We're adding a powered exoskeleton glove to our home rehab range, for people whose right hand has gone weak or stiff after a stroke. It has to be cordless, and curl and straighten all five digits, each on its own so that a therapist can set the exercise. Many of these hands are clenched, so the wearer can't push into it as into an ordinary glove. One size to start with, for a hand 100 mm across the knuckles. Fingers should go from straight to a loose grip, and thumb and index should meet. Each digit needs 0.4 kg of effort where it is held, and about 20 degrees a second at the drive with a relaxed hand.

Keep what the wearer carries under 450 g. The box on the back of the hand, not counting whatever moves the fingers, should stand no more than 45 mm off it. I want two hours of non-stop exercise from a charge, and charging by USB-C. Plan on half an hour a day for two years, indoors, on a sweaty hand, so the glove itself must be washable. One press has to stop everything. If the power dies, the wearer's other hand must be able to free any digit without a tool, with a pull under 25 N.

We'll sell 20,000 a year under our own name. A contract maker who moulds plastics and sews will build it. Their sewing machines need to reach both faces of whatever they stitch, so nothing can be sewn on inside a closed tube. Their toolmaker wants moulds that open straight wherever that's possible.

**Design reasoning**

**Four newtons at a finger**

0.4 kg is 3.9 N at the point where a digit is held. Tendons along the fingers would make the flattest glove, but a tendon runs only about 10 mm from the knuckle's centre. With the load 90 mm out it would need 3.9 × 90 / 10 = 35 N, pulled through cloth that creeps and pressed into a sore joint. Air bellows need a pump and five sets of valves. I choose rigid arms: a curved drive link from a pivot over the knuckle, a free elbow, and a front link down to a clip on the finger. The wearer's own finger closes the linkage, so one motor moves each digit.

The front link is pinned at both ends and can only push or pull along itself. Its lever about the base pivot is never longer than the distance to the elbow, which is 80.5 mm on the middle finger. With the link square to the finger, that asks for 3.9 × 0.0805 = 0.31 N m; a leaning link needs more. I set 0.4 N m anywhere in the swing.

**A drive 13.4 mm wide**

The finger pivots stand 23.5 to 28.5 mm apart across the hand, and the drives fan with the fingers, so their tails at the wrist end are only about 13 to 15 mm apart. A micro servo is close to 30 mm long along its shaft; turned to put that shaft across the hand, it doesn't fit beside its neighbour. An N20 gearmotor is 10 × 12 mm and lies along the finger. I buy it with an M3 × 0.5 screw as its shaft.

A brass nut in an acetal slider runs on the screw. Two push links turn a rocker through a 7 mm crank. At 290 rpm, unloaded, the nut moves 2.4 mm/s, which is 20°/s in mid-swing. An 11 mm crank would give more torque but only 12.6°/s, and a much taller nose.

Each motor is held to 0.29 A, where it gives about 30.5 mN m. With greased thread friction at 0.15, the thrust is 30.5 / (1.34 × 0.235 + 0.04) = 86 N. The crank's shortest lever, at a finger's open end, is 4.8 mm, so the worst torque is 0.41 N m; mid-swing gives 0.6. Opening with the grease at its best gives 127 N and 0.9 N m, and I size the structure for that:

- Thrust toward the motor goes through a locked nut into an F3-8M ball bearing, rated 590 N static. Thrust the other way goes through the screw's tip into a phosphor bronze plate. The motor floats 0.5 mm each way, so its gearbox takes neither.
- The push links are 304 stainless, 1 mm thick and 2 mm wide at the waist. Sharing 127 N, they see 32 MPa. At 200,000 a year they come off a progressive die.
- The rocker's stub, 5 × 6.5 mm and partly hollow, sees about 16 MPa at rated torque and 36 MPa at the most. It is glass-filled PA6, with its bore reamed.

The thread's lead angle is 3.4° and its friction angle at least 6.6°, so the screw holds without a brake. A rubber washer before each stop softens a runaway, to under 140 N by estimate. A slide potentiometer with 12 mm of travel covers the longest stroke, 9.8 mm.

All this sits between two PA6-GF30 half shells that open straight along the pivots. Five identical pairs serve all five digits. The thumb has its own rocker and slider, because it swings 55° where the fingers swing 84° to 89°.

**Arms that let go**

A screw that holds is safe when power fails, but it also traps the finger. So the clip snaps into a shoe sewn to the finger's sleeve, under two sloped hooks. I estimate that a finger's lets go at 10.5 N and the thumb's at 17 N. Both are acetal, which flexes and slides well.

The drive link is hollow, 9.8 × 9.1 mm, in two PC-ABS halves welded on their centre plane. One tube with a curved core couldn't be drawn from a mould. At rated torque the section sees under 5 MPa. It pushes onto the rocker's stub, where a catch snaps into either of two windows 4.5 mm apart. One long link thus serves index, middle and ring, with the middle on the longer setting. Front links are PA6-GF30, cored from one side.

Base and elbow turn on headed 304 posts with a screw in the far end, and one more such post clamps each drive's shells. There are fifteen in a glove, or 300,000 a year, which suits cold heading.

**Height, and the battery**

With the thumb's pause left out, all five digits cycling take 5 × 0.095 A × 6.4 V / 0.9 + 0.1 W = 3.5 W, so two hours need 7 Wh. A 14500 cell holds about half of that. An 18500 gives 3.7 V × 2 Ah = 7.4 Wh and lies across the wrist end, behind the drives. A retainer over cell and drives carries the board, with the five buttons above it. From the base's underside to the buttons that makes 39 mm. Cover, tray and retainer are moulded ABS.

The centre button flips a latch that cuts the cell from motors, sensors and controller. Each drive has a five-core lead with a keyed plug. The thumb's lead leaves the housing at the wrist as a 3 mm cable, looping to a separate pod on the ball of the thumb. The arms carry no wires.

**A glove that opens flat**

The wrist closes with a tab and the palm with a strap, both on hook and loop, so a clenched hand is laid in. The panels are 1.5 mm faced neoprene, pressed hot to the hand's shape where they curve and die-cut flat where they don't. The palm strap is woven and doesn't stretch. It passes under the housing's base, which is sewn through to it; nothing else goes round the hand at the knuckles, and without the strap the housing would tip up whenever the fingers are pushed down.

Housing and pod slide onto T-shaped lugs on their sewn PA6-GF30 bases until a detent clicks. For washing, the clips come out of their shoes, then both slide off with the cable between them.

Sewing comes first, with each shoe stitched to an open sleeve back before the sleeve is closed. Drives are laid into their right shells and screwed shut. Four hook into the tray by their toes, then cell, retainer, board and cover follow. The cover's screws enter from below, so service starts by sliding the housing off. The arms go on last.

**Against the brief**

- Effort, 0.4 kg: met with the fingers open, where the front link carries about 5 N on the longest arm and stands within 25° of square to the finger. Missed in a closed grip: there the link leans toward the finger's own line, and only about 2.2 N acts across the finger. New arm proportions and more drive torque must together bring that to 3.9 N, as a squarer link also has a longer lever about the base pivot.
- Speed, about 20°/s: missed by a tenth in mid-swing, where all digits slow to 18°/s at the 265 rpm that a motor keeps at 0.095 A. Over the whole swing the fingers average 20°/s and the thumb 19°/s. Will the buyer accept this? If not, a tenth more motor voltage must make it up, for which the larger cell below has the charge.
- Loose grip, and thumb to index: both work on paper, with the knuckles bent about 50°. To be tested on hands.
- Each digit on its own: met, with five motors.
- Clenched hand: missed at the fingers. Wrist and palm open flat, but the fingers must still be drawn into their sleeves; to be tested with wearers. Every sleeve must open lengthwise and close with hook and loop; the room for its flap between two fingers must be worked out.
- Hand size: met on paper, to be tested on hands. The palm strap lies within the back panel and is 1.5 mm thick, so a panel 100 mm wide inside would leave the hand only 97 mm. The panel is therefore 103 mm wide inside at the knuckles, which leaves 103 - 2 × 1.5 = 100 mm within the strap. The strap can be let out at its hook patch.
- Mass, 450 g: met by estimate, at about 350 g.
- Height, 45 mm: met, 39 mm above the cloth and about 41 mm above the skin.
- Two hours: missed with a stiffer hand or an aged cell. A new cell at 0.095 A a motor lasts 7.4 / 3.5 = 2.1 h, which is a thin margin. A 3 Ah 18650 must replace the 18500: 3.7 × 3 / 3.5 = 3.2 h. It is 15 mm longer and would run into the screw posts at both its ends, so these must move outward and the housing must grow wider at the wrist. Heat may end a session sooner, as a thermistor stops it at 41 °C: the rise from about 2.9 W in the closed housing, which is the 3.5 W less the thumb's motor in its pod, must be worked out.
- USB-C charging: met, by a socket at the wrist end and a 0.3 A charger. That takes at least 2 / 0.3 = 6.7 h, and 10 h with the 3 Ah cell.
- Two years: met by the sensors, as 365 hours at 8.5 s a cycle is 155,000 cycles of their 200,000. The thumb's own cycle takes only 5.9 s and would come to about 220,000, so the controller adds a pause of 2.6 s that makes it 8.5 s too. The motors' brushes are to be tested, and the wear of drive nut and thrust plate over about 6 million turns of the screw must be worked out.
- Washable glove: met, as all electrics come off with housing and pod, though these have no seals.
- Sweaty hand: not shown. Four of the six keyholes in the tray's floor, the four windows under its hooks, and both keyholes in the pod are open toward the glove. They must be shut, or the electrics coated.
- Stop: met by the latch.
- Release under 25 N: 10.5 and 17 N by estimate, to be tested.
- 20,000 a year, sewing and moulds: met. Some moulds need a side core, as for the rocker's hollow stub.

Two weak spots remain. One motor shares its stroke between two finger joints as their stiffness decides. If the middle joint stays bent, the knuckle can be lifted too far, and only the controller's limit and the clip's release prevent harm. A stiff stop on the housing's base must keep each finger's first bone from rising that far; its angle and its room under the arms must be worked out. With all four finger drives at their most, I estimate about 80 MPa at the base's front lugs, which is near the limit for damp PA6-GF30 and must be tested. Longer or more lugs must halve that; their room in the tray's floor, under the drives and among the screw posts, must be worked out.

Not yet in the model that follows, and all needed before release: knuckle stops, lugs, opening sleeves, protection from sweat, closed-grip effort, cell and wider housing, the sums for heat and wear, and the buyer's answer on speed.

design.py (build123d, millimetres) builds the pieces and their assembly, and ends with product, the parts list, where each made piece names the folder of its shop programs. Its other words: bodies: what moves as one, the first standing still; joins: how the copies of a body hold; joints: a tree, each at 0 in the pose drawn; loops: pins that close a linkage; couples: gears, screws, belts and cables; cables: drawn only; order: each copy with the way it comes from, and how far; show: about six seconds of the product at work; stands: false if it is held, hung or bolted down; mounted: what a wall, door or bench holds; yearly: how many are made in a year; spec: the ratings, loads, sizes and flows of such a product; drives: what moves each axis; tools: tool points with their payload. Part 1 of 3:

FILE: design.py
"""Five-finger hand exoskeleton glove, right hand."""

import functools
import math

from build123d import *


# The hand's frame: X toward the little finger, Y toward the fingertips, Z out of the back of the hand,
# with its origin under the middle of the tray. An arm's frame: X forward, Y up, Z along its pivots.
LIFT = 61.6
HAND = Pos(0, 0, LIFT) * Rot(90, 0, 0)
DRAFT, LEAD_IN = 1, 0.3

# Drive cassette, about the base pivot
NOSE_R = 9.5
CASE_HALF = 6.7
CASE_ROOM = 5.1  # half of the inner width
CASE_WALL = 1.4
CASE_BOTTOM = -12
CASE_TAIL, TAIL_TAPER = -66.5, (4, 0.6)  # its flanks draw in where the four tails come together
CASE_TOP = [(-10.8, NOSE_R), (-16.5, 7), (-37, 7), (-41, 5), (-55, 5), (CASE_TAIL, 2.8)]
CASE_SEAM = 0.3  # the edge that is broken along the joint
ARM_SLOT = [(-11, 6), (-11, 11), (11, 11), (11, -5.5), (6, -5.5)]
CHIN_NOTCH = (-5.5, 2.4, 1.1)  # in the lower edge of each flank: its place, length and height
POST_PITCH = 10.5
POST_BORE, POST_PLAY, POST_EDGE = 3.2, 0.06, 0.15
POST_D, POST_L = POST_BORE - POST_PLAY, 2 * CASE_HALF - 0.1  # short of the stack, so that its screw clamps
POST_KNURL, POST_KNURL_L = POST_BORE + 0.02, 1.4  # keeps it from turning; the crests, 3.4 across, are drawn at their mean
POST_HEAD_D, POST_HEAD_H, POST_HEAD_R = 5, 0.9, 0.5
POST_THREAD, POST_LEAD, POST_SCREW_L = 1.6, 0.35, 3
POST_TAPPED, POST_DRILL, POST_DRILLED = 3.8, 1.25, 4.9
RUNNING_PLAY = 0.2
POST_CLEAR, ELBOW_BORE = POST_BORE + 0.05, POST_BORE + RUNNING_PLAY
CASE_SCREW, CASE_SCREW_SEAT, CASE_PILOT, HEAD_POCKET = (-34, 1.9), 3, 1.7, 4.2
CASE_PEG = (-34, -10.3)
KEY_X, KEY_W, KEY_H = -47, 2, 0.6  # notch that sits on a rib of the tray or pod
TOE_END, TOE_Y, TOE_HALF = CASE_TAIL - 1.7, (-11, -9), 4  # the toe that goes under a hook of the tray
LEAD_Y, TAIL_WINDOW, TAIL_WINDOW_HALF = -5, (-8.2, 1.2), 4  # the tail is open behind the motor, so that its leads run straight out
PEG_D, PEG_HOLE, PEG_L = 1.4, 1.52, 1.8

# Screw drive, greased: N20 gearmotor with an M3 shaft, slider, twin push links
SCREW_Y, SCREW_D, SCREW_PITCH, SCREW_L, SCREW_PLAIN, SCREW_TIP = -4.5, 3, 0.5, 26, 4, 0.8
MOTOR_X, MOTOR_W, MOTOR_H, MOTOR_L, GEARBOX_L = -38.4, 10, 12, 24, 9
MOTOR_BOSS = (5, 1.2)  # its rear bearing
MOTOR_FLOAT = 0.5  # each way along its shaft, more than the screw's end play, so that the gearbox takes no thrust
TAG_Y, TAG_SIZE = 4.3, (1.5, 0.3, 1.5)  # the motor's solder tags
# Thrust toward the motor goes through a locked nut into a ball thrust bearing; thrust away from it, through the screw's tip into a plate.
# The nut is locked in a gauge, NUT_GAUGE +-0.03 from the bearing's back to the tip, which leaves 0.07 to 0.33 of end play in any shell.
NUT_GAUGE, END_PLAY = 24.6, 0.2
BEARING_X, BEARING_D, BEARING_W, BEARING_WASHER = MOTOR_X + SCREW_L - NUT_GAUGE, 8, 3.5, 1  # F3-8M, static rating 590 N
BEARING_PLAY = 0.2
THRUST_NUT_AF, THRUST_NUT_H, THRUST_NUT_ROOM = 5.5, 1.5, 6.8  # ISO 4035 M3; at its greatest height, 1.8, it still turns clear of the lip
PLATE_T, PLATE_Y, PLATE_HALF = 1.5, (-10.5, -2.3), 3.8
BLOCK_X, BLOCK_LIP, STOP_X = -30.2, 1, MOTOR_X + SCREW_L + END_PLAY  # the slider's rear and front stops
# A rubber washer on the screw lies before each stop. It takes the rotor's energy, so that a runaway ends under 140 N and the motor can back off.
BUFFER_BORE, BUFFER_D, BUFFER_T = 3.2, 6, 1
BUFFERS = BLOCK_X, MOTOR_X + SCREW_L - BUFFER_T  # the front one is captive between slider and plate
BUFFER_SEAT = (BUFFER_D - 0.15, 0.3)  # pinches the rear one, and keeps it off the thread
SLIDER_H, SLIDER_HALF = 7, 3.9
TRUNNION_EYE, TRUNNION_PLAY = 4, 0.1
NUT_D, NUT_L = 4, 4
RAIL_T, RAIL_GAP = 1.1, 2.4  # the wiper's lugs run in the gap between the rails of the two halves
CRANK_R = 7
PUSH_L, PUSH_T, PUSH_EYES, PUSH_WAIST = 21, 1, (3.05, 2.3), 2
PUSH_Z = SLIDER_HALF + 0.1
PIN_D, PIN_SEAT, PIN_EDGE, KNURL_D = 2, 2.05, 0.15, 2.07  # the knurl's crests, 2.25 across, are drawn at their mean
CRANK_PLAY, COLLAR_D, COLLAR_L = 0.05, 2.8, 0.7
PINS = {"crank": (PIN_D - CRANK_PLAY, 10, 3.5, 7.8), "clip": (PIN_D, 12, 9.5, 11.6)}  # diameter, length, and where the knurl begins and ends
SENSOR_X, SENSOR_Y, SENSOR_SIZE = -21.9, 0.3, (17.2, 3.2, 8)
WIPER, WIPER_X = 1.6, -0.7
CRUSH = 0.04  # ribs pinch the sensor in its seat and the wiper on the slider; they are drawn as crushed
# The stub's angle from the cassette's forward direction when open and when shut, and how far round from the stub the crank stands.
# Each kind has a slider of its own length, which meets the buffers so many millimetres beyond both ends.
SWINGS, OVERRUN = {"finger": (94, 5, 222), "thumb": (112, 57, 185)}, 0.6
# The bridges chop at 0.29 A, where a motor gives 31 mN m. That is 86 N at the nut when closing with the grease at its worst (friction 0.15),
# and 127 N when opening with it at its best (0.10). The crank's lever is about 5 mm at the ends of a finger's swing and 7 mm in the middle.
PEAK_THRUST = 86
RATED_TORQUE = 0.4  # N m, anywhere in the swing
PEAK_TORQUE = 0.6  # N m in mid-swing; opening with the grease at its best gives 0.9, the most that a motor can put on an arm
SWING_SPEED = 20  # degrees a second, with a relaxed finger

# Rocker, whose stub lies inside the drive link
DRUM_R, DRUM_HALF, HUB_R = 7.5, 4.9, 2.7
STUB_L, STUB_H, STUB_HALF, STUB_TAPER = 28.8, 5, 3.25, (0.8, 0.3)
CATCH_AT, CATCH_L, CATCH_W, CATCH_H = 19, 2.2, 1.8, 0.75
TONGUE_ROOT, TONGUE_T = 27.2, 0.8  # the catch's spring tongue points back from the tip, so that the stub is closed where it is loaded
CHANNEL_END, CHANNEL_FLOOR, CHANNEL_HALF = 11, 0.3, 1.5  # the hollow under it
REST_END, REST_TOP, REST_W = 20, 1.35, 1.1  # a rib in the hollow stops the tongue just after its catch is free

# Drive links: straight from the root, then one arc, then the cap
LINK_ROOT, LINK_R, LINK_HALF = 9.9, 39, 4.9
LINK_IN, LINK_OUT = 4.4, 4.7  # depth of the section inside and outside its centre line
LINK_SEAM = 0.5  # half the width of the groove along the joint
LINK_ROOM_H, LINK_ROOM_HALF = STUB_H + 0.4, STUB_HALF + 0.1
SOCKET_H, SOCKET_LAND = STUB_H + 0.05, 1.1  # the stub bears on a land beside each side wall, and stands clear of the welded seams
SOCKET_END = STUB_L + 0.2  # both its walls run on straight into the arc, so that the stub bears out to its tip either way
RIDGE_Y, RIDGE_W, RIDGE_H = 3.8, 0.7, 0.35  # drawn as moulded: these ridges melt away in the weld
WINDOW_STEP = 4.5  # the second window lengthens the arm by this
CAP_BACK, PIN_INSET = 4.5, 4
LINK_ROOM_END = -CAP_BACK - 0.3
HOOD_Y, HOOD_R = 2.6, 7.5  # axis and radius of the cap, above the elbow pin
DRIVE_LINKS = {  # end of the straight, degrees of arc, straight on to the elbow pin, cap's length beyond the pin
    "long": (21.5, 87, 14.5, 18.5),
    "little": (21.5, 64, 5, 16.5),
    "thumb": (22.5, 32.5, 5.5, 12.5),
}

# Front links
FRONT_HALF = 3.15
FRONT_WALL = 1.3
FRONT_ELBOW_R, FRONT_CLIP_R = 3.5, 2.9
SPINE_HALF, SPINE_H = 0.9, 0.5  # the ridge along its back
FRONT_LINKS = {"long": (65, 10.5), "little": (54.5, 7.5), "thumb": (52, 5.6)}  # between the pins, height of the bow
FRONT_CORED = {"long": 1, "little": 1, "thumb": -1}  # the side that is pocketed to keep the walls even

# Clip and shoe, about the clip pin
CLIPS = {"finger": (14.5, 17.5), "thumb": (8.5, 15)}  # length of the clip and of its shoe
CLIP_HALF, CLIP_TOP, CLIP_FOOT, CLIP_FLANGE, CLIP_FLANGE_HALF, CLIP_LEAD = 6, 3.2, -5.1, 3.8, 2.7, 0.8
SHOE_T, SHOE_HALF, SHOE_R, SHOE_ROOM, SHOE_TOP = 1.3, 8.6, 1.5, 7.5, 0.8
SHOE_WALL, SHOE_WALL_HALF, SHOE_RIB, SHOE_RIB_H = 0.8, 6, 1.3, 2.6
SHOE_POINT = (4, 2.2)  # half width and length of the point at the wrist end of a finger's shoe
SHOE_HOOK, SHOE_HOOK_HALF = 0.4, 2
# The hooks let go at about 10.5 and 17 N, which is under the most that a drive can pull: 12 N at a long finger and 22 N at the thumb.
RELEASE = {"finger": 21, "thumb": 35}  # degrees between the hooks' undersides and the pull
CLIP_EDGE = SHOE_ROOM - 0.05
HOOK_TIP, SHOE_LEDGE = SHOE_ROOM - SHOE_HOOK, CLIP_FOOT + CLIP_FLANGE + 0.05
STITCH_Y, STITCH_D = 3.5, 1.2
CLIP_RISE = SHOE_T - CLIP_FOOT  # from the fabric to the clip pin

# Digits: base pivot, degrees of fan, drive link, its extension, angle of the stub, angle of the front link. All stand at their open ends.
PIVOT_Z = 14.2
FINGERS = {
    "index": ((-35.5, 54.5), -3.5, "long", 0, 90, -68),
    "middle": ((-9, 56.5), 8, "long", WINDOW_STEP, 89, -56.5),
    "ring": ((14.5, 55.5), 16.5, "long", 0, SWINGS["finger"][0], -58),
    "little": ((43, 51.5), 29.5, "little", 0, 89, -73),
}
# The pod lies on the ball of the thumb and dips toward the palm's side, so that the thumb closes under the hand to meet the fingers.
THUMB_PIVOT, THUMB_FAN, THUMB_TILT, THUMB_DIP = (-53, 12, -43), 11.5, 14, 15
THUMB_ARM = ("thumb", 0, SWINGS["thumb"][0], -33.5)
THUMB_KNUCKLE = (12, -10)
PINCH = (0.66, 50)  # the index finger's share of its travel, and the thumb's degrees, at which their pads meet
FREE_SWINGS = {  # of the elbow and of the clip, from the drawn pose
    "index": ([-30, 50], [-25, 65]), "middle": ([-26, 54], [-25, 65]), "ring": ([-30, 50], [-25, 65]),
    "little": ([-40, 40], [-8, 82]), "thumb": ([-50, 20], [-25, 65]),
}
KNUCKLE_SWING = (-30, 90)  # the cloth at the knuckles, from the plane of the hand's back

# Cover and tray
COVER_REAR, COVER_WAIST, COVER_FRONT = (41, -35.5), (49.8, 4), (48.5, 35)  # corners and widest part of the right edge
COVER_ENDS = (-42, 43)
COVER_RIM, COVER_EDGE, COVER_CROWN, COVER_WALL = 16.5, 19, 36, 1.8
OVAL_Y, OVAL_SIZE, OVAL_DEPTH, OVAL_RIM, OVAL_RIM_DEPTH = 29.2, (30, 15.5), 0.45, 0.8, 0.85
HEX_PITCH, HEX_Y, HEX_ROWS, GROOVE_W, GROOVE_DEPTH = 10, -0.8, (3, 6, 7, 8, 7), 0.6, 0.4
LAMP_Y, LAMP_SLIT = HEX_Y + math.sqrt(3) * HEX_PITCH, (1, 4.6)
LAMPS = [(k * HEX_PITCH, LAMP_Y) for k in range(-2, 3)]
BUTTONS = [(-24, -5.5, 10.5), (-17, -19.2, 10.5), (0, -12.4, 12), (17, -19.2, 10.5), (24, -5.5, 10.5)]
BUTTON_PROUD, BUTTON_PLAY, BUTTON_DISH = 0.7, 0.2, 0.35
MAT_T, MAT_FLOAT, PLUNGER_D = 0.8, 0.3, 3.4  # the mat floats so that no key rests pressed
TRAY_FLOOR, TRAY_WALL, TRAY_LIP, TRAY_TOP, TRAY_TUCK = PIVOT_Z + CASE_BOTTOM, 1.8, 15.5, 17.5, 3.5
COVER_SCREWS = [(-23.3, 31.5), (19, 31.5), (-32.5, -28), (32.5, -28)]
BOARD_SCREWS = [(-23.7, 21), (14.7, 21), (-29.6, -22), (29.6, -22)]
COVER_SCREW_SEAT = COVER_RIM - 2
CRADLE_Y = 8
HOOK_T, HOOK_PLAY = 1.9, 0.15  # the tray's hooks
RETAINER_Z, RETAINER_T, RETAINER_REAR, LEAD_NOTCH = 21.6, 1.4, -29.5, (3, -15)  # the middle finger's lead crosses the cell in the notch
SCREW_PILOT, SCREW_CLEAR, SCREW_POCKET, BOSS_D, TAPPING_L = 1.6, 2.3, 4.3, 4.2, 8
CABLE_X, CABLE_D = -2, 3
GROMMET_D, GROMMET_FLANGE, GROMMET_LIP = 4.6, 6, 0.8

# Housing and pod slide onto the T-shaped lugs of their bases, toward +X, until a detent clicks; they come off for washing
LUG_L, LUG_NECK, LUG_HEAD, LUG_T = 6, 2.4, 6.4, 0.85
LUG_PLAY, LUG_SLACK = 0.25, 0.5  # under every head and round the lugs that locate; round the others, which take up scatter and swelling
LUG_TRAVEL, LEDGE_RAMP = LUG_L + 0.7, (1.2, 0.4)
DETENT_L, DETENT_W, DETENT_T, DETENT_H, DETENT_SLIT = 13, 4.4, 1.5, 0.8, 0.8
DETENT_RAMPS = (30, 55)  # degrees, going on and coming off: about 10 and 28 N

# Base of the housing: it reaches forward under the cassettes' noses, where it is sewn through the glove to the palm strap
BASE_T, BASE_PLAN = 2.5, [(-20, -37, 5), (25, -37, 5), (45, 55, 5), (-38.5, 55, 5), (-43.7, 31, 5), (-43.7, 19, 5)]
BASE_LUGS = [(-15.5, 33, LUG_PLAY), (4, 33.5, LUG_PLAY), (-36.3, 25, LUG_SLACK), (28, 26.5, LUG_SLACK), (-13, -29, LUG_SLACK), (7, -29, LUG_SLACK)]
BASE_DETENT, BASE_RIBS, BASE_RIB_ENDS = (4, 0), (43.5, 47.5), (-35, 38)  # two ribs stiffen its front
STITCH_INSET, STITCH_PITCH = 2.4, 6

# Electrics
CELL_VOLTS, MOTOR_VOLTS, MOTOR_AMPS = 3.7, 6, 0.095  # a motor's mean current while it exercises a finger
BOARD_Z, BOARD_T, BOARD_HALF, BOARD_REAR, BOARD_FRONT = 23.3, 1.2, 32.4, -26, 24.5
BOARD_TOP = BOARD_Z + BOARD_T
USB_X, USB_TONGUE, USB_MOUTH = 14, (13, -38.1), -39.1
USB_SIZE, USB_PLUG = (8.94, 6.8, 3.26), (13, 7)  # USB Type-C receptacle, and the room for its plug
SWITCH_SIZE, SWITCH_H = 6, 3.1
MAT_Z = BOARD_TOP + SWITCH_H + 0.5
SOCKET_SIZE = (4.25, 7, 2.9)  # JST SH, five ways
SOCKET_X, SOCKET_Y = BOARD_HALF - 0.7, BOARD_REAR + 0.7
SOCKETS = {  # the middle of each mouth, and the way it faces
    "index": (-SOCKET_X, -13.8, 180), "middle": (2.2, SOCKET_Y, -90), "ring": (SOCKET_X, 14.5, 0),
    "little": (SOCKET_X, 5.5, 0), "thumb": (-7, SOCKET_Y, -90),
}
CELL_SOCKET_SIZE, CELL_SOCKET = (6.1, 8.25, 2), (SOCKET_X, -14.1, 0)  # Molex Pico-Lock, three ways
USB_CRADLE, USB_CHEEK = -34.6, 5.6  # ribs of tray and cover hold socket and tongue from the wall to here, so far to each side
CELL_D, CELL_L, CELL_Y, CELL_RIBS = 18.5, 53, -24.8, 22.5  # an 18500 cell in its steel can, with its protection circuit at the +X end
SHIELD_PLAN, SHIELD_T = [(-20.5, -34.5, 2), (20.5, -34.5, 2), (20.5, -21, 2), (-20.5, -21, 2)], 0.5  # shuts the two keyholes under the cell
CELL_Z = TRAY_FLOOR + SHIELD_T + 0.05 + CELL_D / 2
PAD_PLAN, PAD_T, PAD_X = [(-8, -3, 1), (8, -3, 1), (8, 3, 1), (-8, 3, 1)], 1, 15  # foam, squeezed by a third, presses the cell into its cradle
PAD_SEAT = RETAINER_Z + 0.3

# Thumb pod, in the thumb arm's frame
POD_FRONT, POD_REAR, POD_HALF, POD_WALL, POD_ROUND = -16.5, -71.5, 11.5, 1.6, 8
POD_TOP = [(-8, 10.4), (-38, 14.6, 70), (POD_REAR, 8.4, 15)]
POD_FLOOR, POD_WAIST, POD_SOLE = 2.2, -6.5, 8.3
POD_CREASE, POD_CREASE_DEPTH = [(POD_FRONT, -1.7), (-35, -0.1), (-51, -0.4), (-35, 0.8), (POD_FRONT, -0.7)], 0.5
POD_BOTTOM = CASE_BOTTOM - POD_FLOOR
POD_SCREWS, POD_SCREW_SEAT = [(-29, 10), (-50, 8)], 2.6

# Base of the pod, sewn to the glove: Z = 0 on the pod's sole, +Y toward the palm
SADDLE_PLAN, SADDLE_T = [(-59.8, -7.5, 2), (-18, -7.5, 2), (-18, 8, 2), (-59.8, 11, 2)], 1.1
SADDLE_DEPTH, SADDLE_SPINE, SADDLE_RIBS = 16, 4.5, (-28.4, -48.6)
SADDLE_LUGS, SADDLE_DETENT = [(-23.5, 0, LUG_PLAY), (-54, 0, LUG_SLACK)], (-32.5, 0)
SADDLE_STITCHES = [(x, y) for x in (-56.5, -51.5, -44, -38.5, -33, -25.5, -21) for y in (-5.7, 5 - x / 16)]

# Glove. Rows of the back panel: Y, left edge, right edge, width of the left and right shoulders
FABRIC_T = 1.5
GLOVE_FRONT, SEAM_DEPTH, SEAM_TILT = 57, 6, 5.5
BACK_ROWS = [(-50.5, -25.5, 34.5, 18.5, 18.5), (-43, -28.7, 35.3, 17.5, 17.5), (-25, -35, 40, 15, 15), (-3, -42, 47, 13, 14), (10, -51.5, 51, 14, 12),
             (22, -57.5, 55.5, 14, 11), (33, -58, 58.2, 14, 10), (43, -53.5, 58.5, 11, 9),
             (50, -48.3, 58.5, 8, 8.5), (GLOVE_FRONT, -47.7, 58.5, 7, 8)]
PALM_END, PALM_DEPTH, PALM_R = 2, (19.5, 26), 16
WRIST_LAP = (-8, 15)  # the wrist opens flat: a tab from the little finger's side laps the palm panel here
WEB_Y, WEB_EDGE, WEB_DEPTH = (PALM_END, 42), -22, 24.5  # the panel from the back of the hand down to the thumb's root
CUFF_W, CUFF_SLANT = 13.5, (8, 12)  # the cuff slants across the wrist and toward the palm
CUFF_T, BINDING_W = 1, 8
# The palm strap and its tab are woven and don't stretch. They go right round the hand, inside the back panel and under the base
STRAP_W, STRAP_DEPTH, STRAP_R, STRAP_LEAN = (10, 25), 33.5, 20, 22  # narrow at the web of the thumb
STRAP_TOP, STRAP_SHOULDERS = -BASE_T - FABRIC_T, (6.5, 8.5)
STRAP_LAP = (-12, 34)  # where the tab lies on the strap
HOOK_PATCH, HOOK_PATCH_T = (36, 11), 1  # hook tape lies only between two layers of cloth, away from the skin
TAB_DROP = FABRIC_T + HOOK_PATCH_T
SLEEVE_W, SLEEVE_CROWN, POCKET_TAPER, POCKET_ROUND = 22.5, 3.2, 5.5, 8
POCKET_WELT = 0.5  # the seam stands out round the sleeve's back
SLEEVES = {"long": (71, 15.5), "little": (43, 13)}  # length, and depth of the pocket at its mouth
ROOTS = {  # length, sideways offset of the sleeve, and the corners of the left and right edges, root first
    "index": (30, 1.5, [(0, -12.5)], [(0, 13.4), (21, 15.4)]),
    "middle": (43, 1.3, [(0, -13), (23, -15.3)], [(0, 11.8), (21, 13.4)]),
    "ring": (34, 1.7, [(0, -11.4), (20, -13)], [(0, 13.6), (16, 15.3)]),
    "little": (21, 3.5, [(0, -13), (11, -14.6)], [(0, 10)]),
}
# The thumb's stall is a deep upper panel over nail and flanks, closed by a shallow lower panel on the pad's side, with a welt between them.
THUMB_L, THUMB_HALF, THUMB_DEPTH, THUMB_TAPER, THUMB_ROUND = 51, SLEEVE_W / 2, 16.5, 12, 4.4  # its pinched tip is round
THUMB_TUCK, THUMB_TIP_R = 1.5, 8  # how far its mouth lies behind the knuckle; its tip in plan
GUSSET_L = 34  # the gusset carries the stall's back and lower flank on to the palm panel


def polar(r, angle, at=(0, 0)):
    return at[0] + r * math.cos(math.radians(angle)), at[1] + r * math.sin(math.radians(angle))


def heading(a, b):
    return math.degrees(math.atan2(b[1] - a[1], b[0] - a[0]))


def outline(*corners):
    """A polygon; a corner's third number is its radius."""
    area = sum(a[0] * b[1] - a[1] * b[0] for a, b in zip(corners, corners[1:] + corners[:1]))
    with BuildSketch() as sketch:
        Polygon(*[c[:2] for c in (corners if area > 0 else corners[::-1])], align=None)
        for x, y, r in (c for c in corners if len(c) == 3):
            fillet(sketch.vertices().sort_by_distance((x, y, 0))[0], r)
    return sketch.sketch


def panel(x0, x1, y0, y1, r=0):
    return outline(*[(x, y, r) if r else (x, y) for x, y in ((x0, y0), (x1, y0), (x1, y1), (x0, y1))])


def discs(d, *centres):
    with BuildSketch() as sketch:
        with Locations(*(centres or [(0, 0)])):
            Circle(d / 2)
    return sketch.sketch


def rise(sketch, z0, z1, mode=Mode.ADD, lean=DRAFT, on=Location()):
    """Extrudes a sketch from level z0 to z1 of the frame "on", and drafts it so that it narrows on the way."""
    start, blocks = Plane((0, 0, z0), z_dir=(0, 0, z1 - z0)), []
    for face in sketch.faces():
        with BuildPart() as block:
            extrude(face.moved(Pos(0, 0, z0)), abs(z1 - z0), dir=start.z_dir)
            if lean:
                draft(block.faces().filter_by(lambda wall: abs(wall.normal_at().Z) < 0.5), start, lean)
        blocks.append(block.part.moved(on))
    return add(blocks, mode=mode)


def turned(*profile, mode=Mode.ADD, on=Location()):
    """Revolves a profile of (radius, z) about the Z axis of the frame "on"."""
    return revolve((on * Rot(90, 0, 0) * outline(*profile)).faces(), Axis(on.position, Plane(on).z_dir), mode=mode)


def lead_in(d, on):
    """Chamfers the mouth of a bore, which lies at the origin of "on" and faces its +Z."""
    r = d / 2
    turned((0, 0.1), (r + LEAD_IN + 0.1, 0.1), (r - 0.1, -LEAD_IN - 0.1), (0, -LEAD_IN - 0.1), mode=Mode.SUBTRACT, on=on)


def along_x(x, y):
    """A frame whose Z runs forward along the cassette."""
    return Pos(x, y, 0) * Rot(0, 90, 0)


# ---------------------------------------------------------------- drive cassette

def case_outline():
    return outline((NOSE_R, CASE_BOTTOM, 5), (NOSE_R, NOSE_R, NOSE_R - 0.1), *CASE_TOP, (CASE_TAIL, CASE_BOTTOM, 1.5))


def case_room():
    with BuildSketch() as sketch:
        add(case_outline())
        offset(amount=-CASE_WALL, kind=Kind.INTERSECTION)
    return sketch.sketch


def tail_window():
    return panel(CASE_TAIL - 1, CASE_TAIL + CASE_WALL + 0.5, *TAIL_WINDOW)


def case_half(side):
    """One half shell of a cassette; side is 1 for the right half and -1 for the left."""
    floor, face = side * CASE_ROOM, side * CASE_HALF
    inside = CASE_BOTTOM + CASE_WALL / 2
    rail_top, rail_bottom = SCREW_Y + SLIDER_H / 2 + 0.1, SCREW_Y - SLIDER_H / 2 - 0.1
    motor_front, motor_back = MOTOR_X + MOTOR_FLOAT, MOTOR_X - MOTOR_L - MOTOR_FLOAT
    motor_top = SCREW_Y + MOTOR_H / 2 + 0.1
    sensor_back, sensor_front = (SENSOR_X + way * (SENSOR_SIZE[0] / 2 + 0.15) for way in (-1, 1))
    sensor_top = SENSOR_Y + SENSOR_SIZE[1] + 0.1
    plate_front = STOP_X + PLATE_T
    (taper_l, taper), (notch_x, notch_l, notch_h) = TAIL_TAPER, CHIN_NOTCH
    with BuildPart() as half:
        rise(case_outline(), 0, face)
        chamfer(half.faces().sort_by(Axis.Z)[-1 if side > 0 else 0].edges(), 0.5)
        chamfer(half.faces().sort_by(Axis.Z)[0 if side > 0 else -1].edges(), CASE_SEAM)
        rise(outline((CASE_TAIL + taper_l, face), (CASE_TAIL - taper_l, face), (CASE_TAIL - taper_l, face - 2 * side * taper)),
             -NOSE_R, -CASE_BOTTOM, Mode.SUBTRACT, 0, Rot(90, 0, 0))
        rise(panel(notch_x - notch_l / 2, notch_x + notch_l / 2, CASE_BOTTOM - 1, CASE_BOTTOM + notch_h, 0.5), face, floor, Mode.SUBTRACT)
        rise(case_room(), 0, floor, Mode.SUBTRACT)
        rise(outline(*ARM_SLOT), 0, floor, Mode.SUBTRACT)
        rise(tail_window(), 0, side * TAIL_WINDOW_HALF, Mode.SUBTRACT)
        # bearing block, whose lip is the rear stop, and rails
        rise(outline((motor_front, inside), (BLOCK_X, inside), (BLOCK_X, SENSOR_Y - 0.1), (sensor_back, SENSOR_Y - 0.1),
                     (sensor_back, CASE_SCREW[1] + 2.1), (motor_front, CASE_SCREW[1] + 2.1)), floor, 0)
        rise(panel(CASE_SCREW[0] - 3, sensor_back, motor_top, 6.2), floor, side * 1.8)
        rise(panel(BLOCK_X - 1, STOP_X - 0.2, rail_top, rail_top + RAIL_T), floor, side * RAIL_GAP / 2)
        rise(panel(BLOCK_X - 1, STOP_X - 0.2, rail_bottom - RAIL_T, rail_bottom), floor, side * RAIL_GAP / 2)
        rise(panel(BLOCK_X - 0.5, BLOCK_X + BUFFER_SEAT[1], rail_bottom - 0.5, rail_top + 0.5), floor, 0, lean=0.5)
        rise(discs(BUFFER_SEAT[0]), BLOCK_X, BLOCK_X + BUFFER_T, Mode.SUBTRACT, 0, along_x(0, SCREW_Y))
        # the thrust plate, which is the front stop, stands in slots above and below the push links
        rise(discs(5.2, (-POST_PITCH, 0)) + panel(plate_front - 0.3, plate_front + 1.3, PLATE_Y[1] - 0.8, 0, 0.3), floor, 0)
        rise(panel(STOP_X - 1.4, plate_front + 1.8, inside, PLATE_Y[0] + 1.6), floor, 0)
        rise(panel(STOP_X - 0.1, plate_front, PLATE_Y[0] - 0.05, PLATE_Y[1] + 0.05), 0, side * (PLATE_HALF + 0.05), Mode.SUBTRACT, 0)
        rise(discs(BUFFER_D + 0.3), STOP_X - BUFFER_T - 0.2, STOP_X, Mode.SUBTRACT, 0, along_x(0, SCREW_Y))
        # sensor seat with a crush rib at each end, motor seat, and toe
        rise(panel(sensor_front, sensor_front + 1.8, 0, sensor_top + 1), floor, side * 1.2)
        rise(panel(SENSOR_X - 1, SENSOR_X + 1, sensor_top, 6.2), floor, side * 1.5)
        rise(panel(SENSOR_X - 1, SENSOR_X + 1, rail_top + 0.5, sensor_top + 0.5), floor, side * (SENSOR_SIZE[2] / 2 + 0.1))
        rise(discs(1.2, *((SENSOR_X + way * (SENSOR_SIZE[0] / 2 + 0.57 - CRUSH), SENSOR_Y + SENSOR_SIZE[1] / 2) for way in (-1, 1))),
             floor, side * 1.5, lean=1.5)
        rise(panel(MOTOR_X - GEARBOX_L - 4, MOTOR_X - 3, motor_top, motor_top + 1), floor, side * 1.5)
        rise(panel(CASE_TAIL + 0.7, motor_back, inside, TAIL_WINDOW[0] - 0.2), floor, side * 2.2)
        rise(panel(TOE_END, CASE_TAIL + 1, *TOE_Y, 0.3), 0, side * TOE_HALF)
        seat, nut, bearing_front = (BEARING_D + BEARING_PLAY) / 2, THRUST_NUT_ROOM / 2, BEARING_X + BEARING_W + 0.5
        turned((0, MOTOR_X), (2.2, MOTOR_X), (2.2, BEARING_X), (seat, BEARING_X), (seat, bearing_front), (nut, bearing_front),
               (nut, BLOCK_X - BLOCK_LIP), (1.8, BLOCK_X - BLOCK_LIP), (1.8, BLOCK_X + 0.2), (0, BLOCK_X + 0.2),
               mode=Mode.SUBTRACT, on=along_x(0, SCREW_Y))
        rise(panel(BEARING_X - LEAD_IN, bearing_front + LEAD_IN, SCREW_Y - seat - LEAD_IN, SCREW_Y + seat + LEAD_IN),
             0, side * (LEAD_IN + 0.1), Mode.SUBTRACT, 45)  # the bearing's lead-in
        rise(panel(KEY_X - KEY_W / 2, KEY_X + KEY_W / 2, CASE_BOTTOM - 1, CASE_BOTTOM + KEY_H), 0, face, Mode.SUBTRACT, -DRAFT)
        bore = POST_BORE if side > 0 else POST_CLEAR
        rise(discs(bore, (0, 0), (-POST_PITCH, 0)), 0, face, Mode.SUBTRACT, 0)
        lead_in(bore, Pos(0, 0, max(face, floor)))
        lead_in(bore, Pos(-POST_PITCH, 0, max(face, 0)))
        if side > 0:
            rise(discs(CASE_PILOT, CASE_SCREW), 0, 5.7, Mode.SUBTRACT, 0)
            rise(discs(PEG_D, CASE_PEG), 0, -PEG_L, lean=3)
        else:
            rise(discs(SCREW_CLEAR, CASE_SCREW), 0, face, Mode.SUBTRACT, 0)
            rise(discs(HEAD_POCKET, CASE_SCREW), face, -CASE_SCREW_SEAT, Mode.SUBTRACT, 0.5)
            rise(discs(PEG_HOLE, CASE_PEG), 0, -PEG_L - 0.5, Mode.SUBTRACT, 0)
    return half.part


def make_cassette_left():
    return case_half(-1)


def make_cassette_right():
    return case_half(1)


def channel_section():
    return panel(TONGUE_T - STUB_HALF, -CHANNEL_FLOOR, -CHANNEL_HALF, CHANNEL_HALF)


def stub_channel():
    """The hollow in the rocker's stub into which its tongue bends, open at the tip."""
    with BuildPart() as channel:
        rise(channel_section(), STUB_L, CHANNEL_END, lean=0.6, on=along_x(0, 0))
        rise(panel(-REST_TOP, 0, -REST_W / 2, REST_W / 2), CHANNEL_END, REST_END, Mode.SUBTRACT, 0.6, along_x(0, 0))
    return channel.part


def rocker(kind, bore=POST_BORE):
    """The stub points along +X. Its catch, pressed in through the link's window with a pen, frees the arm or sets its length."""
    lag = SWINGS[kind][2]
    crank = polar(CRANK_R, lag)
    with BuildSketch() as hub:
        Circle(DRUM_R)
        with Locations(crank):
            Circle(2.35)
    with BuildSketch() as drum:  # fills the slot in the nose, and passes above the push links
        Circle(DRUM_R - 0.1)
        add(outline(polar(3, 85), polar(12, 85), polar(14, 0), polar(12, -85), polar(3, -85), (-1, 0)), mode=Mode.INTERSECT)
        Circle(HUB_R)
    with BuildSketch() as pockets:
        Circle(DRUM_R - 1.6)
        Circle(3, mode=Mode.SUBTRACT)
        add(panel(0, 9, -STUB_H / 2 + 1, STUB_H / 2 - 1), mode=Mode.SUBTRACT)
        add(Rot(0, 0, lag) * panel(0, 9, -2, 2), mode=Mode.SUBTRACT)
        fillet(pockets.vertices(), 0.8)
    flank = [(5.8, STUB_H / 2 + 1.1), (8.2, STUB_H / 2, 3), (STUB_L - STUB_TAPER[0], STUB_H / 2), (STUB_L, STUB_H / 2 - STUB_TAPER[1])]
    stub = outline(*flank, *((x, -y, *r) for x, y, *r in flank[::-1]))
    catch = panel(CATCH_AT - CATCH_L / 2, CATCH_AT + CATCH_L / 2, -CATCH_W / 2, CATCH_W / 2)
    with BuildSketch() as slit:
        add(panel(CATCH_AT - CATCH_L / 2 - 0.7, TONGUE_ROOT, -CHANNEL_HALF, CHANNEL_HALF, 0.3))
        add(panel(CATCH_AT - CATCH_L / 2, STUB_L, -CATCH_W / 2, CATCH_W / 2), mode=Mode.SUBTRACT)
    with BuildPart() as lever:
        rise(hub.sketch, 0, SLIDER_HALF)
        rise(drum.sketch, SLIDER_HALF - 0.1, DRUM_HALF)
        rise(stub, 0, STUB_HALF)
        rise(pockets.sketch, DRUM_HALF, 1.1, Mode.SUBTRACT)
        mirror(about=Plane.XY)
        add(stub_channel(), mode=Mode.SUBTRACT)
        rise(slit.sketch, STUB_HALF, STUB_HALF - TONGUE_T - 0.3, Mode.SUBTRACT, 0)
        rise(catch, STUB_HALF, STUB_HALF + CATCH_H, lean=0)
        rise(discs(bore), -DRUM_HALF, DRUM_HALF, Mode.SUBTRACT, 0)
        rise(discs(PIN_SEAT, crank), -DRUM_HALF, DRUM_HALF, Mode.SUBTRACT, 0)
        rise(discs(COLLAR_D + 0.1, crank), SLIDER_HALF, SLIDER_HALF - COLLAR_L, Mode.SUBTRACT, 0)
        lead_in(POST_BORE, Pos(0, 0, DRUM_HALF))
        lead_in(PIN_SEAT, Pos(*crank, SLIDER_HALF - COLLAR_L))
    return lever.part


def slider_x(kind, stub):
    x, y = polar(CRANK_R, stub + SWINGS[kind][2])
    return x - math.sqrt(PUSH_L**2 - (y - SCREW_Y) ** 2)


def slider_ends(kind):
    """Its rear and front faces, which meet the buffers beyond the shut and the open end of the swing."""
    (opened, shut, _), room = SWINGS[kind], BUFFER_T + OVERRUN
    return round(BLOCK_X + room - slider_x(kind, shut), 1), round(STOP_X - room - slider_x(kind, opened), 1)


def slider_bore(kind):
    """The nut's seat, with a shoulder that it stops on, and the screw's way on through."""
    (rear, front), mouth = slider_ends(kind), NUT_D / 2 + LEAD_IN
    with BuildPart() as bore:
        turned((0, rear - 0.5), (mouth, rear - 0.5), (mouth, rear), (NUT_D / 2, rear + LEAD_IN), (NUT_D / 2, rear + NUT_L),
               (1.72, rear + NUT_L), (1.62, front + 0.5), (0, front + 0.5), on=along_x(0, 0))
    return bore.part


def slider(kind):
    """Its origin lies where the trunnions cross the screw. Two lugs on its back pinch the sensor's wiper between them."""
    (rear, front), y = slider_ends(kind), SLIDER_H / 2
    with BuildPart() as block:
        rise(outline((rear, -y, 0.3), (front, -y, 0.3), (front, y - 0.7), (front - 0.7, y), (rear, y, 0.3)), 0, SLIDER_HALF, lean=0.6)
        rise(discs(TRUNNION_EYE - TRUNNION_PLAY), SLIDER_HALF, CASE_ROOM - RUNNING_PLAY / 2, lean=0)
        chamfer(block.faces().sort_by(Axis.Z)[-1].edges(), LEAD_IN)
        for way in (1, -1):
            rise(panel(WIPER_X + way * (WIPER / 2 - CRUSH), WIPER_X + way * (WIPER / 2 + 1.2), y - 0.5, y + 1),
                 0, RAIL_GAP / 2 - RUNNING_PLAY, lean=7)
        mirror(about=Plane.XY)
        add(slider_bore(kind), mode=Mode.SUBTRACT)
    return block.part


def plate_corners():
    return [(x, y, PLATE_T / 2) for x, y in ((-PLATE_HALF, PLATE_Y[0]), (PLATE_HALF, PLATE_Y[0]), (PLATE_HALF, PLATE_Y[1]), (-PLATE_HALF, PLATE_Y[1]))]


def make_thrust_plate():
    with BuildPart() as plate:
        rise(outline(*plate_corners()), 0, PLATE_T, lean=0)
    return plate.part


def push_link_corners():
    (big, small), waist = PUSH_EYES, PUSH_WAIST / 2
    edge = [(-big, -big, big - 0.05), (1.3, -big, 2), (3.9, -waist, 2), (PUSH_L - 3.4, -waist, 2),
            (PUSH_L - 1.2, -small, 2), (PUSH_L + small, -small, small - 0.05)]
    return edge + [(x, -y, r) for x, y, r in edge[::-1]]


PUSH_HOLES = [(TRUNNION_EYE, (0, 0)), (PIN_D, (PUSH_L, 0))]


def make_push_link():
    with BuildPart() as link:
        rise(outline(*push_link_corners()), 0, PUSH_T, lean=0)
        for d, at in PUSH_HOLES:
            rise(discs(d, at), 0, PUSH_T, Mode.SUBTRACT, 0)
    return link.part


def post_shank():
    """From under the head to the far end."""
    r, band = POST_D / 2, POST_KNURL / 2
    return [(band + POST_EDGE, 0), (band, -POST_EDGE), (band, -POST_KNURL_L), (r, -POST_KNURL_L - 0.2),
            (r, POST_EDGE - POST_L), (r - POST_EDGE, -POST_L), (0, -POST_L)]


def make_pivot_post():
    """Binding post: the head bears on z = 0, the knurl under it is pressed into the right half, and a screw goes into its far end."""
    head, tap, drill = POST_HEAD_D / 2, POST_THREAD / 2, POST_DRILL / 2
    with BuildPart() as post:
        turned((0, POST_HEAD_H), (head, POST_HEAD_H, POST_HEAD_R), (head, 0), *post_shank())
        turned((0, 0), (tap, 0), (tap, POST_TAPPED), (drill, POST_TAPPED), (drill, POST_DRILLED),
               (0, POST_DRILLED + 0.6 * drill), mode=Mode.SUBTRACT, on=Pos(0, 0, -POST_L))
    return post.part


def pin_profile(kind):
    """The crank pin has a collar, on which it stops in the rocker."""
    d, length, start, stop = PINS[kind]
    r, band, seat = d / 2, KNURL_D / 2, length / 2 + SLIDER_HALF - COLLAR_L
    collar = [(band, seat), (COLLAR_D / 2, seat), (COLLAR_D / 2, seat + COLLAR_L), (r, seat + COLLAR_L)]
    return [(0, 0), (r - PIN_EDGE, 0), (r, PIN_EDGE), (r, start - 0.2), (band, start),
            *(collar if kind == "crank" else [(band, stop), (r, stop + 0.2)]), (r, length - PIN_EDGE), (r - PIN_EDGE, length), (0, length)]


def knurled_pin(kind):
    with BuildPart() as pin:
        turned(*pin_profile(kind))
    return pin.part


# ---------------------------------------------------------------- arms

def link_station(kind, arc, beyond=0):
    """A frame on a drive link's centre line, so far round its arc and so far beyond: X along it, Y outward."""
    return Pos(DRIVE_LINKS[kind][0], -LINK_R) * Rot(0, 0, -arc) * Pos(beyond, LINK_R)


def elbow_frame(kind):
    _, arc, run, _ = DRIVE_LINKS[kind]
    return link_station(kind, arc, run) * Pos(0, -PIN_INSET)


def link_sweep(kind, section, start, stop, mode):
    """Carries a section, drawn as (outward, sideways), from the link's root round the arc toward the elbow."""
    straight, arc, run, _ = DRIVE_LINKS[kind]
    across = Plane.YZ.location
    with BuildPart() as bar:
        rise(section, start, straight, lean=0, on=across)
        revolve((link_station(kind, 0) * across * section).faces(), Axis((straight, -LINK_R, 0), (0, 0, -1)), arc)
        rise(section, 0, run + stop, lean=0, on=link_station(kind, arc) * across)
    return add(bar.part, mode=mode)


def link_section():
    lean = LINK_HALF * math.tan(math.radians(DRAFT))
    with BuildSketch() as section:
        with BuildLine():
            Polyline((2.3, LINK_HALF), (0.6 - LINK_IN, LINK_HALF), (lean - LINK_IN, LINK_HALF - 0.5),
                     (-LINK_IN, 0), (LINK_OUT - 0.4, 0), (LINK_OUT, LINK_SEAM))
            ThreePointArc((LINK_OUT, LINK_SEAM), (4.1, 3), (2.3, LINK_HALF))
        make_face()
    return section.sketch


def link_room(kind):
    """The hollow of a link's half, which begins with the socket."""
    y, land, step = LINK_ROOM_H / 2, SOCKET_H / 2, LINK_ROOM_HALF - SOCKET_LAND
    edge = [(y, 0), (y - 0.04, step - 0.3), (land, step), (land - 0.02, LINK_ROOM_HALF)]
    section = outline(*edge, *((-across, z) for across, z in edge[::-1]))
    with BuildPart() as room:
        link_sweep(kind, section, LINK_ROOT, LINK_ROOM_END, Mode.ADD)
        rise(panel(0, SOCKET_END, -6, 6), 0, CASE_HALF, Mode.SUBTRACT, -DRAFT)
        rise(section, LINK_ROOT, SOCKET_END + 0.2, lean=0, on=Plane.YZ.location)
    return room.part


def link_pegs(kind):
    arc = DRIVE_LINKS[kind][1]
    return [link_station(kind, a) for a in ((16, 48, 80) if kind == "long" else (16, arc - 6))]


def cap_outline(kind):
    """The cap seen from the side: its lower edge runs from the pin out to the beak."""
    tip = DRIVE_LINKS[kind][3]
    return outline((-CAP_BACK, 12), (-CAP_BACK, 2.5), (1 - CAP_BACK, -3.2, 2.5), (3, -3.2, 2.5),
                   (0.8 * tip, -0.4), (0.84 * tip, 1.4), (tip + 1, 1.4), (tip + 1, 12))


def fork_outline(kind):
    """The room in the cap in which the front link swings."""
    tip = DRIVE_LINKS[kind][3]
    return outline((-CAP_BACK - 1, -6), (-CAP_BACK - 1, -1), (-3.7, -0.4), (-3.7, 6.4, 1), (0.4 * tip, 6.4, 3),
                   (0.68 * tip, 4.6), (0.8 * tip, HOOD_Y - 0.1), (tip + 1, HOOD_Y - 0.1), (tip + 1, -6))


def catch_ramp():
    """The lead-in at the socket's mouth that presses the rocker's catch in."""
    low, half = LINK_ROOM_HALF - 0.1, CATCH_W / 2 + 0.15
    with BuildPart() as ramp:
        rise(outline((LINK_ROOT, low), (LINK_ROOT + 2.2, low), (LINK_ROOT, low + CATCH_H + 0.2)), -half, half, lean=0, on=Rot(90, 0, 0))
    return ramp.part

def drive_link_half(kind, side):
    """Half of a drive link with its elbow cap. The socket for the rocker's stub lies along +X."""
    tip, elbow = DRIVE_LINKS[kind][3], elbow_frame(kind)
    with BuildSketch() as hood:
        with BuildLine():
            Spline((-CAP_BACK - 0.5, HOOD_R - 0.7), (0.2 * tip, HOOD_R), (0.62 * tip, 0.9 * HOOD_R),
                   (0.9 * tip, 0.55 * HOOD_R), (tip, 0), tangents=((1, 0.2), (0, -1)))
            Polyline((tip, 0), (-CAP_BACK - 0.5, 0), (-CAP_BACK - 0.5, HOOD_R - 0.7))
        make_face()
    hood_on = elbow * Pos(0, HOOD_Y)
    seam = panel(-CAP_BACK - 0.5, tip + 1, -0.3, HOOD_R + 1) - Pos(-0.4, -0.4) * hood.sketch  # the groove runs on over the cap
    with BuildPart() as half:
        revolve((hood_on * hood.sketch).faces(), Axis(hood_on.position, Plane(hood_on).x_dir), 90)
        rise(hood.sketch, 0, 7, lean=0, on=hood_on * Rot(90, 0, 0))
        rise(cap_outline(kind), 0, CASE_HALF, Mode.INTERSECT, on=elbow)
        rise(seam, 0, LINK_SEAM - 0.1, Mode.SUBTRACT, 0, hood_on)
        link_sweep(kind, link_section(), LINK_ROOT, 0.5 - CAP_BACK, Mode.ADD)
        add(link_room(kind), mode=Mode.SUBTRACT)
        rise(fork_outline(kind), 0, LINK_ROOM_HALF, Mode.SUBTRACT, on=elbow)
        for at in link_pegs(kind):
            rise(panel(-1.5, 1.5, -3.2, 3.2), LINK_ROOM_HALF, 0, on=at)
            if side > 0:
                rise(discs(PEG_HOLE), 0, PEG_L + 0.5, Mode.SUBTRACT, 0, at)
            else:
                rise(discs(PEG_D), 0, -PEG_L, lean=3, on=at)
        rise(panel(0, LINK_ROOT, -6, 6), 0, CASE_HALF, Mode.SUBTRACT, -DRAFT)
        for x in (CATCH_AT, CATCH_AT - WINDOW_STEP) if side > 0 else ():
            rise(panel(x - CATCH_L / 2 - 0.1, x + CATCH_L / 2 + 0.1, -CATCH_W / 2 - 0.15, CATCH_W / 2 + 0.15),
                 LINK_HALF, LINK_ROOM_HALF, Mode.SUBTRACT)
        rise(discs(POST_BORE if side > 0 else POST_CLEAR), 0, CASE_HALF, Mode.SUBTRACT, 0, elbow)
        if side > 0:
            add(catch_ramp(), mode=Mode.SUBTRACT)
            lead_in(POST_BORE, elbow * Pos(0, 0, CASE_HALF))
        else:
            for y in (-RIDGE_Y, RIDGE_Y):
                link_sweep(kind, outline((y - RIDGE_W / 2, 0), (y, -RIDGE_H), (y + RIDGE_W / 2, 0)), LINK_ROOT + 0.5, LINK_ROOM_END, Mode.ADD)
            mirror(about=Plane.XY, mode=Mode.REPLACE)
    return half.part


def front_band(kind, inset=0):
    """The bowed outline of a front link, from the elbow pin at the origin along +X to the clip pin."""
    length, bow = FRONT_LINKS[kind]
    radius, tip = length**2 / (8 * bow) + bow / 2, (length, 0)
    a, b = FRONT_ELBOW_R - inset, FRONT_CLIP_R - inset
    with BuildSketch() as band:
        with BuildLine():
            ends = []
            for way in (1, -1):
                near, far = radius + way * (b - a) / 2, radius + way * (a - b) / 2
                x = (near**2 - far**2 + length**2) / (2 * length)
                centre = (x, -math.sqrt(near**2 - x**2))
                ends.append((polar(way * a, heading(centre, (0, 0))), polar(way * b, heading(centre, tip), tip)))
                RadiusArc(*ends[-1], radius + way * (a + b) / 2)
            ThreePointArc(ends[0][0], polar(a, 200), ends[1][0])
            ThreePointArc(ends[0][1], polar(b, -20, tip), ends[1][1])
        make_face()
    return band.sketch


def front_link(kind):
    length, cored = FRONT_LINKS[kind][0], FRONT_CORED[kind]
    cells = round(length / 14)
    step = (length - 4) / cells
    with BuildSketch() as pockets:
        add(front_band(kind, FRONT_WALL))
        for k in range(cells + 1):
            x = 2 + k * step
            add(panel(x - (6 if k == 0 else 0.5), x + (6 if k == cells else 0.5), -5, 20), mode=Mode.SUBTRACT)
        add(discs(2 * FRONT_ELBOW_R), mode=Mode.SUBTRACT)
        add(discs(2 * FRONT_CLIP_R, (length, 0)), mode=Mode.SUBTRACT)
    with BuildSketch() as spine:
        add(Pos(0, SPINE_H) * front_band(kind))
        add(panel(6, length - 6, -5, 20), mode=Mode.INTERSECT)
        add(Pos(0, -FRONT_CLIP_R) * front_band(kind), mode=Mode.SUBTRACT)
    with BuildPart() as link:
        rise(front_band(kind), 0, FRONT_HALF)
        chamfer(link.faces().sort_by(Axis.Z)[-1].edges(), 0.6)
        rise(spine.sketch, 0, SPINE_HALF)
        mirror(about=Plane.XY)
        rise(pockets.sketch, cored * FRONT_HALF, -cored * (FRONT_HALF - 1.6), Mode.SUBTRACT)
        for bore, x in ((ELBOW_BORE, 0), (PIN_D + RUNNING_PLAY, length)):
            rise(discs(bore, (x, 0)), -FRONT_HALF, FRONT_HALF, Mode.SUBTRACT, 0)
            lead_in(bore, Pos(x, 0, FRONT_HALF))
    return link.part


def clip_bore():
    """The pin's seat, with its lead-in on the side from which the pin comes."""
    r, mouth = PIN_SEAT / 2, CLIP_HALF - 0.1
    with BuildPart() as bore:
        turned((0, -mouth - 0.5), (r, -mouth - 0.5), (r, mouth - LEAD_IN), (r + LEAD_IN, mouth),
               (r + LEAD_IN, mouth + 0.5), (0, mouth + 0.5), on=Rot(90, 0, 0))
    return bore.part


def release_line(kind, top):
    """The slope on which a hook holds the clip's flange, from the hook's tip out into the shoe's wall, as (Y, Z)."""
    run = SHOE_HOOK + 0.3
    return (HOOK_TIP, top), (HOOK_TIP + run, top - run / math.tan(math.radians(RELEASE[kind])))


def clip(kind):
    """Z stands up from the finger, and the pin lies along Y. A finger's clip is walled toward the fingertip."""
    x, slot = CLIPS[kind][0] / 2, LINK_ROOM_HALF + 0.1
    with BuildPart() as block:
        body, flange = panel(-x, x, -CLIP_HALF, CLIP_HALF, 1.5), panel(-CLIP_FLANGE_HALF, CLIP_FLANGE_HALF, -CLIP_EDGE, CLIP_EDGE, 1)
        rise(body, CLIP_FOOT + CLIP_LEAD, CLIP_TOP)
        fillet(block.faces().sort_by(Axis.Z)[-1].edges(), 1.2)
        rise(flange, CLIP_FOOT + CLIP_LEAD, CLIP_FOOT + CLIP_FLANGE)
        for plan in (body, flange):  # the foot is chamfered all round, and finds its own way into the shoe
            rise(plan, CLIP_FOOT + CLIP_LEAD, CLIP_FOOT, lean=45)
        high, low = release_line(kind, CLIP_FOOT + CLIP_FLANGE)
        for turn in (0, 180):
            rise(outline(high, low, (low[0], high[1])), -x, x, Mode.SUBTRACT, 0, Rot(0, 0, turn) * Plane.YZ.location)
        rise(panel(-x - 1, x - 2 if kind == "finger" else x + 1, -slot, slot), CLIP_TOP, CLIP_FOOT + 2, Mode.SUBTRACT)
        if kind == "finger":
            ramp = outline((2, -1.5), (x - 2.1, -1.5), (x - 1.2, 0.6), (x + 0.5, 1.6), (x + 0.5, CLIP_TOP), (2, CLIP_TOP))
            rise(ramp, 0.15 - slot, slot - 0.15, Mode.SUBTRACT, 0, Rot(90, 0, 0))
        add(clip_bore(), mode=Mode.SUBTRACT)
    return block.part


def shoe_windows():
    """The openings in the plate under both hooks."""
    half = SHOE_HOOK_HALF + 0.1
    with BuildPart() as windows:
        for turn in (0, 180):
            rise(panel(-half, half, SHOE_ROOM - 1.2, SHOE_ROOM + 0.13), -CLIP_RISE, SHOE_LEDGE, lean=0.6, on=Rot(0, 0, turn))
    return windows.part


def shoe(kind):
    """Sewn to the sleeve. Its two hooks snap over the clip's flanges; a firm pull frees the finger without power or tool."""
    clip_length, length = CLIPS[kind]
    x, stitch, rib_top = clip_length / 2 + 0.1, clip_length / 2 - 2.2, CLIP_FOOT + SHOE_RIB_H
    tip, root = release_line(kind, SHOE_LEDGE)
    ramp = (HOOK_TIP, SHOE_LEDGE + 0.3), (SHOE_ROOM + SHOE_WALL / 2, SHOE_TOP)
    with BuildPart() as plate:
        rise(panel(-length / 2, length / 2, -SHOE_HALF, SHOE_HALF, SHOE_R), -CLIP_RISE, CLIP_FOOT)
        if kind == "finger":
            (half, point), end = SHOE_POINT, 0.3 - length / 2
            rise(outline((end, half), (end - point - 0.3, 0, 1), (end, -half)), -CLIP_RISE, CLIP_FOOT)
        for turn in (Rot(0, 0, 0), Rot(0, 0, 180)):
            rise(panel(x, x + SHOE_RIB, -4.5, 4.5), CLIP_FOOT, rib_top, on=turn)
            rise(panel(-SHOE_WALL_HALF, SHOE_WALL_HALF, SHOE_ROOM, SHOE_ROOM + SHOE_WALL), CLIP_FOOT, SHOE_TOP, lean=0.6, on=turn)
            # lead-ins on the rib and along the wall
            rise(outline((x, rib_top - CLIP_LEAD), (x + CLIP_LEAD, rib_top), (x, rib_top)), -5, 5, Mode.SUBTRACT, 0, turn * Rot(90, 0, 0))
            rise(outline(*ramp, (HOOK_TIP, SHOE_TOP)), -length / 2, length / 2, Mode.SUBTRACT, 0, turn * Plane.YZ.location)
            # the stitches lie in a groove under the clip
            rise(panel(stitch - 0.9, stitch + 0.9, -STITCH_Y - 0.9, STITCH_Y + 0.9, 0.8),
                 CLIP_FOOT, CLIP_FOOT - 0.4, Mode.SUBTRACT, on=turn)
            rise(discs(STITCH_D, (stitch, -STITCH_Y), (stitch, STITCH_Y)), CLIP_FOOT, -CLIP_RISE, Mode.SUBTRACT, 0, turn)
        add(shoe_windows(), mode=Mode.SUBTRACT)
        for turn in (0, 180):
            rise(outline(root, tip, *ramp), -SHOE_HOOK_HALF, SHOE_HOOK_HALF, lean=0, on=Rot(0, 0, turn) * Plane.YZ.location)
    return plate.part


# ---------------------------------------------------------------- bought parts

def make_gearmotor():
    """N20 gearmotor; the shaft leaves along +Z from the face at z = 0."""
    with BuildPart() as motor:
        with BuildSketch():
            Rectangle(MOTOR_W, MOTOR_H)
        extrude(amount=-GEARBOX_L)
        with BuildSketch(Plane.XY.offset(-GEARBOX_L)):
            Circle(MOTOR_H / 2)
            Rectangle(MOTOR_W, MOTOR_H + 1, mode=Mode.INTERSECT)
        extrude(amount=GEARBOX_L - MOTOR_L)
        with Locations(*((0, way * TAG_Y, -MOTOR_L) for way in (1, -1))):
            Box(*TAG_SIZE, align=(Align.CENTER, Align.CENTER, Align.MAX))
        rise(discs(MOTOR_BOSS[0]), -MOTOR_L, -MOTOR_L - MOTOR_BOSS[1], lean=0)
        rise(discs(4), 0, 0.7, lean=0)
        rise(discs(SCREW_D + 0.06), -4, 0.7, Mode.SUBTRACT, 0)
    return motor.part


def make_lead_screw():
    r = SCREW_D / 2
    with BuildPart() as screw:
        turned((0, -3.95), (r, -3.95), (r, SCREW_L - 0.4), (SCREW_TIP / 2, SCREW_L), (0, SCREW_L))
    return screw.part


def make_thrust_nut():
    with BuildPart() as nut:
        with BuildSketch():
            RegularPolygon(THRUST_NUT_AF / 2, 6, major_radius=False)
            Circle(SCREW_D / 2, mode=Mode.SUBTRACT)
        extrude(amount=THRUST_NUT_H)
    return nut.part


def ring(bore, d, z0, z1):
    with BuildPart() as part:
        turned((bore / 2, z0), (d / 2, z0), (d / 2, z1), (bore / 2, z1))
    return part.part


def make_sensor():
    """Slide potentiometer; its wiper hangs from the slot in its underside."""
    length, height, width = SENSOR_SIZE
    with BuildPart() as sensor:
        rise(panel(-length / 2, length / 2, 0, height), -width / 2, width / 2, lean=0)
        rise(panel(1.1 - length / 2, length / 2 - 1.1, 0, 1.6), -WIPER / 2 - 0.05, WIPER / 2 + 0.05, Mode.SUBTRACT, 0)
    return sensor.part


def make_wiper():
    with BuildPart() as wiper:
        rise(panel(WIPER_X - WIPER / 2, WIPER_X + WIPER / 2, SCREW_Y + SLIDER_H / 2 + 0.1, SENSOR_Y + 1.55), -WIPER / 2, WIPER / 2, lean=0)
    return wiper.part


def cross_recess(top, span, depth):
    for turn in (0, 90):
        rise(outline((-span / 2, top), (span / 2, top), (0.3, top - depth), (-0.3, top - depth)),
             -0.22, 0.22, Mode.SUBTRACT, 0, Rot(0, 0, turn) * Rot(90, 0, 0))


def make_post_screw():
    r, head = POST_THREAD / 2, POST_HEAD_D / 2
    with BuildPart() as screw:
        turned((0, POST_HEAD_H), (head, POST_HEAD_H, POST_HEAD_R), (head, 0), (r, 0),
               (r, 0.25 - POST_SCREW_L), (r - 0.25, -POST_SCREW_L), (0, -POST_SCREW_L))
        cross_recess(POST_HEAD_H, 2, 0.9)
    return screw.part


def tapping_screw(length):
    with BuildPart() as screw:
        turned((0, 1.66), (1.3, 1.66), (1.9, 0.96), (1.9, 0), (1, 0), (1, 1.6 - length), (0.2, -length), (0, -length))
        cross_recess(1.66, 2, 1.1)
    return screw.part


def make_cell():
    with BuildPart() as cell:
        Cylinder(CELL_D / 2, CELL_L, rotation=(0, 90, 0))
        fillet(cell.edges().filter_by(GeomType.CIRCLE), 0.6)
    return cell.part


def make_switch():
    with BuildPart() as switch:
        Box(SWITCH_SIZE, SWITCH_SIZE, SWITCH_H - 0.6, align=(Align.CENTER, Align.CENTER, Align.MIN))
        rise(discs(3), 1, SWITCH_H, lean=0)
    return switch.part


def socket(size):
    """Side-entry header whose mouth lies at x = 0 and faces +X."""
    depth, width, height = size
    with BuildPart() as header:
        rise(panel(-depth, 0, -width / 2, width / 2), 0, height, lean=0)
        rise(panel(1 - depth, 0, 0.7 - width / 2, width / 2 - 0.7), 0.4, height - 0.4, Mode.SUBTRACT, 0)
    return header.part


def plug(size):
    depth, width, height = size
    with BuildPart() as housing:
        rise(panel(1 - depth, 0, 0.7 - width / 2, width / 2 - 0.7), 0.4, height - 0.38, lean=0)
        rise(panel(0, 1.5, 0.3 - width / 2, width / 2 - 0.3), 0.1, height - 0.1, lean=0)
    return housing.part
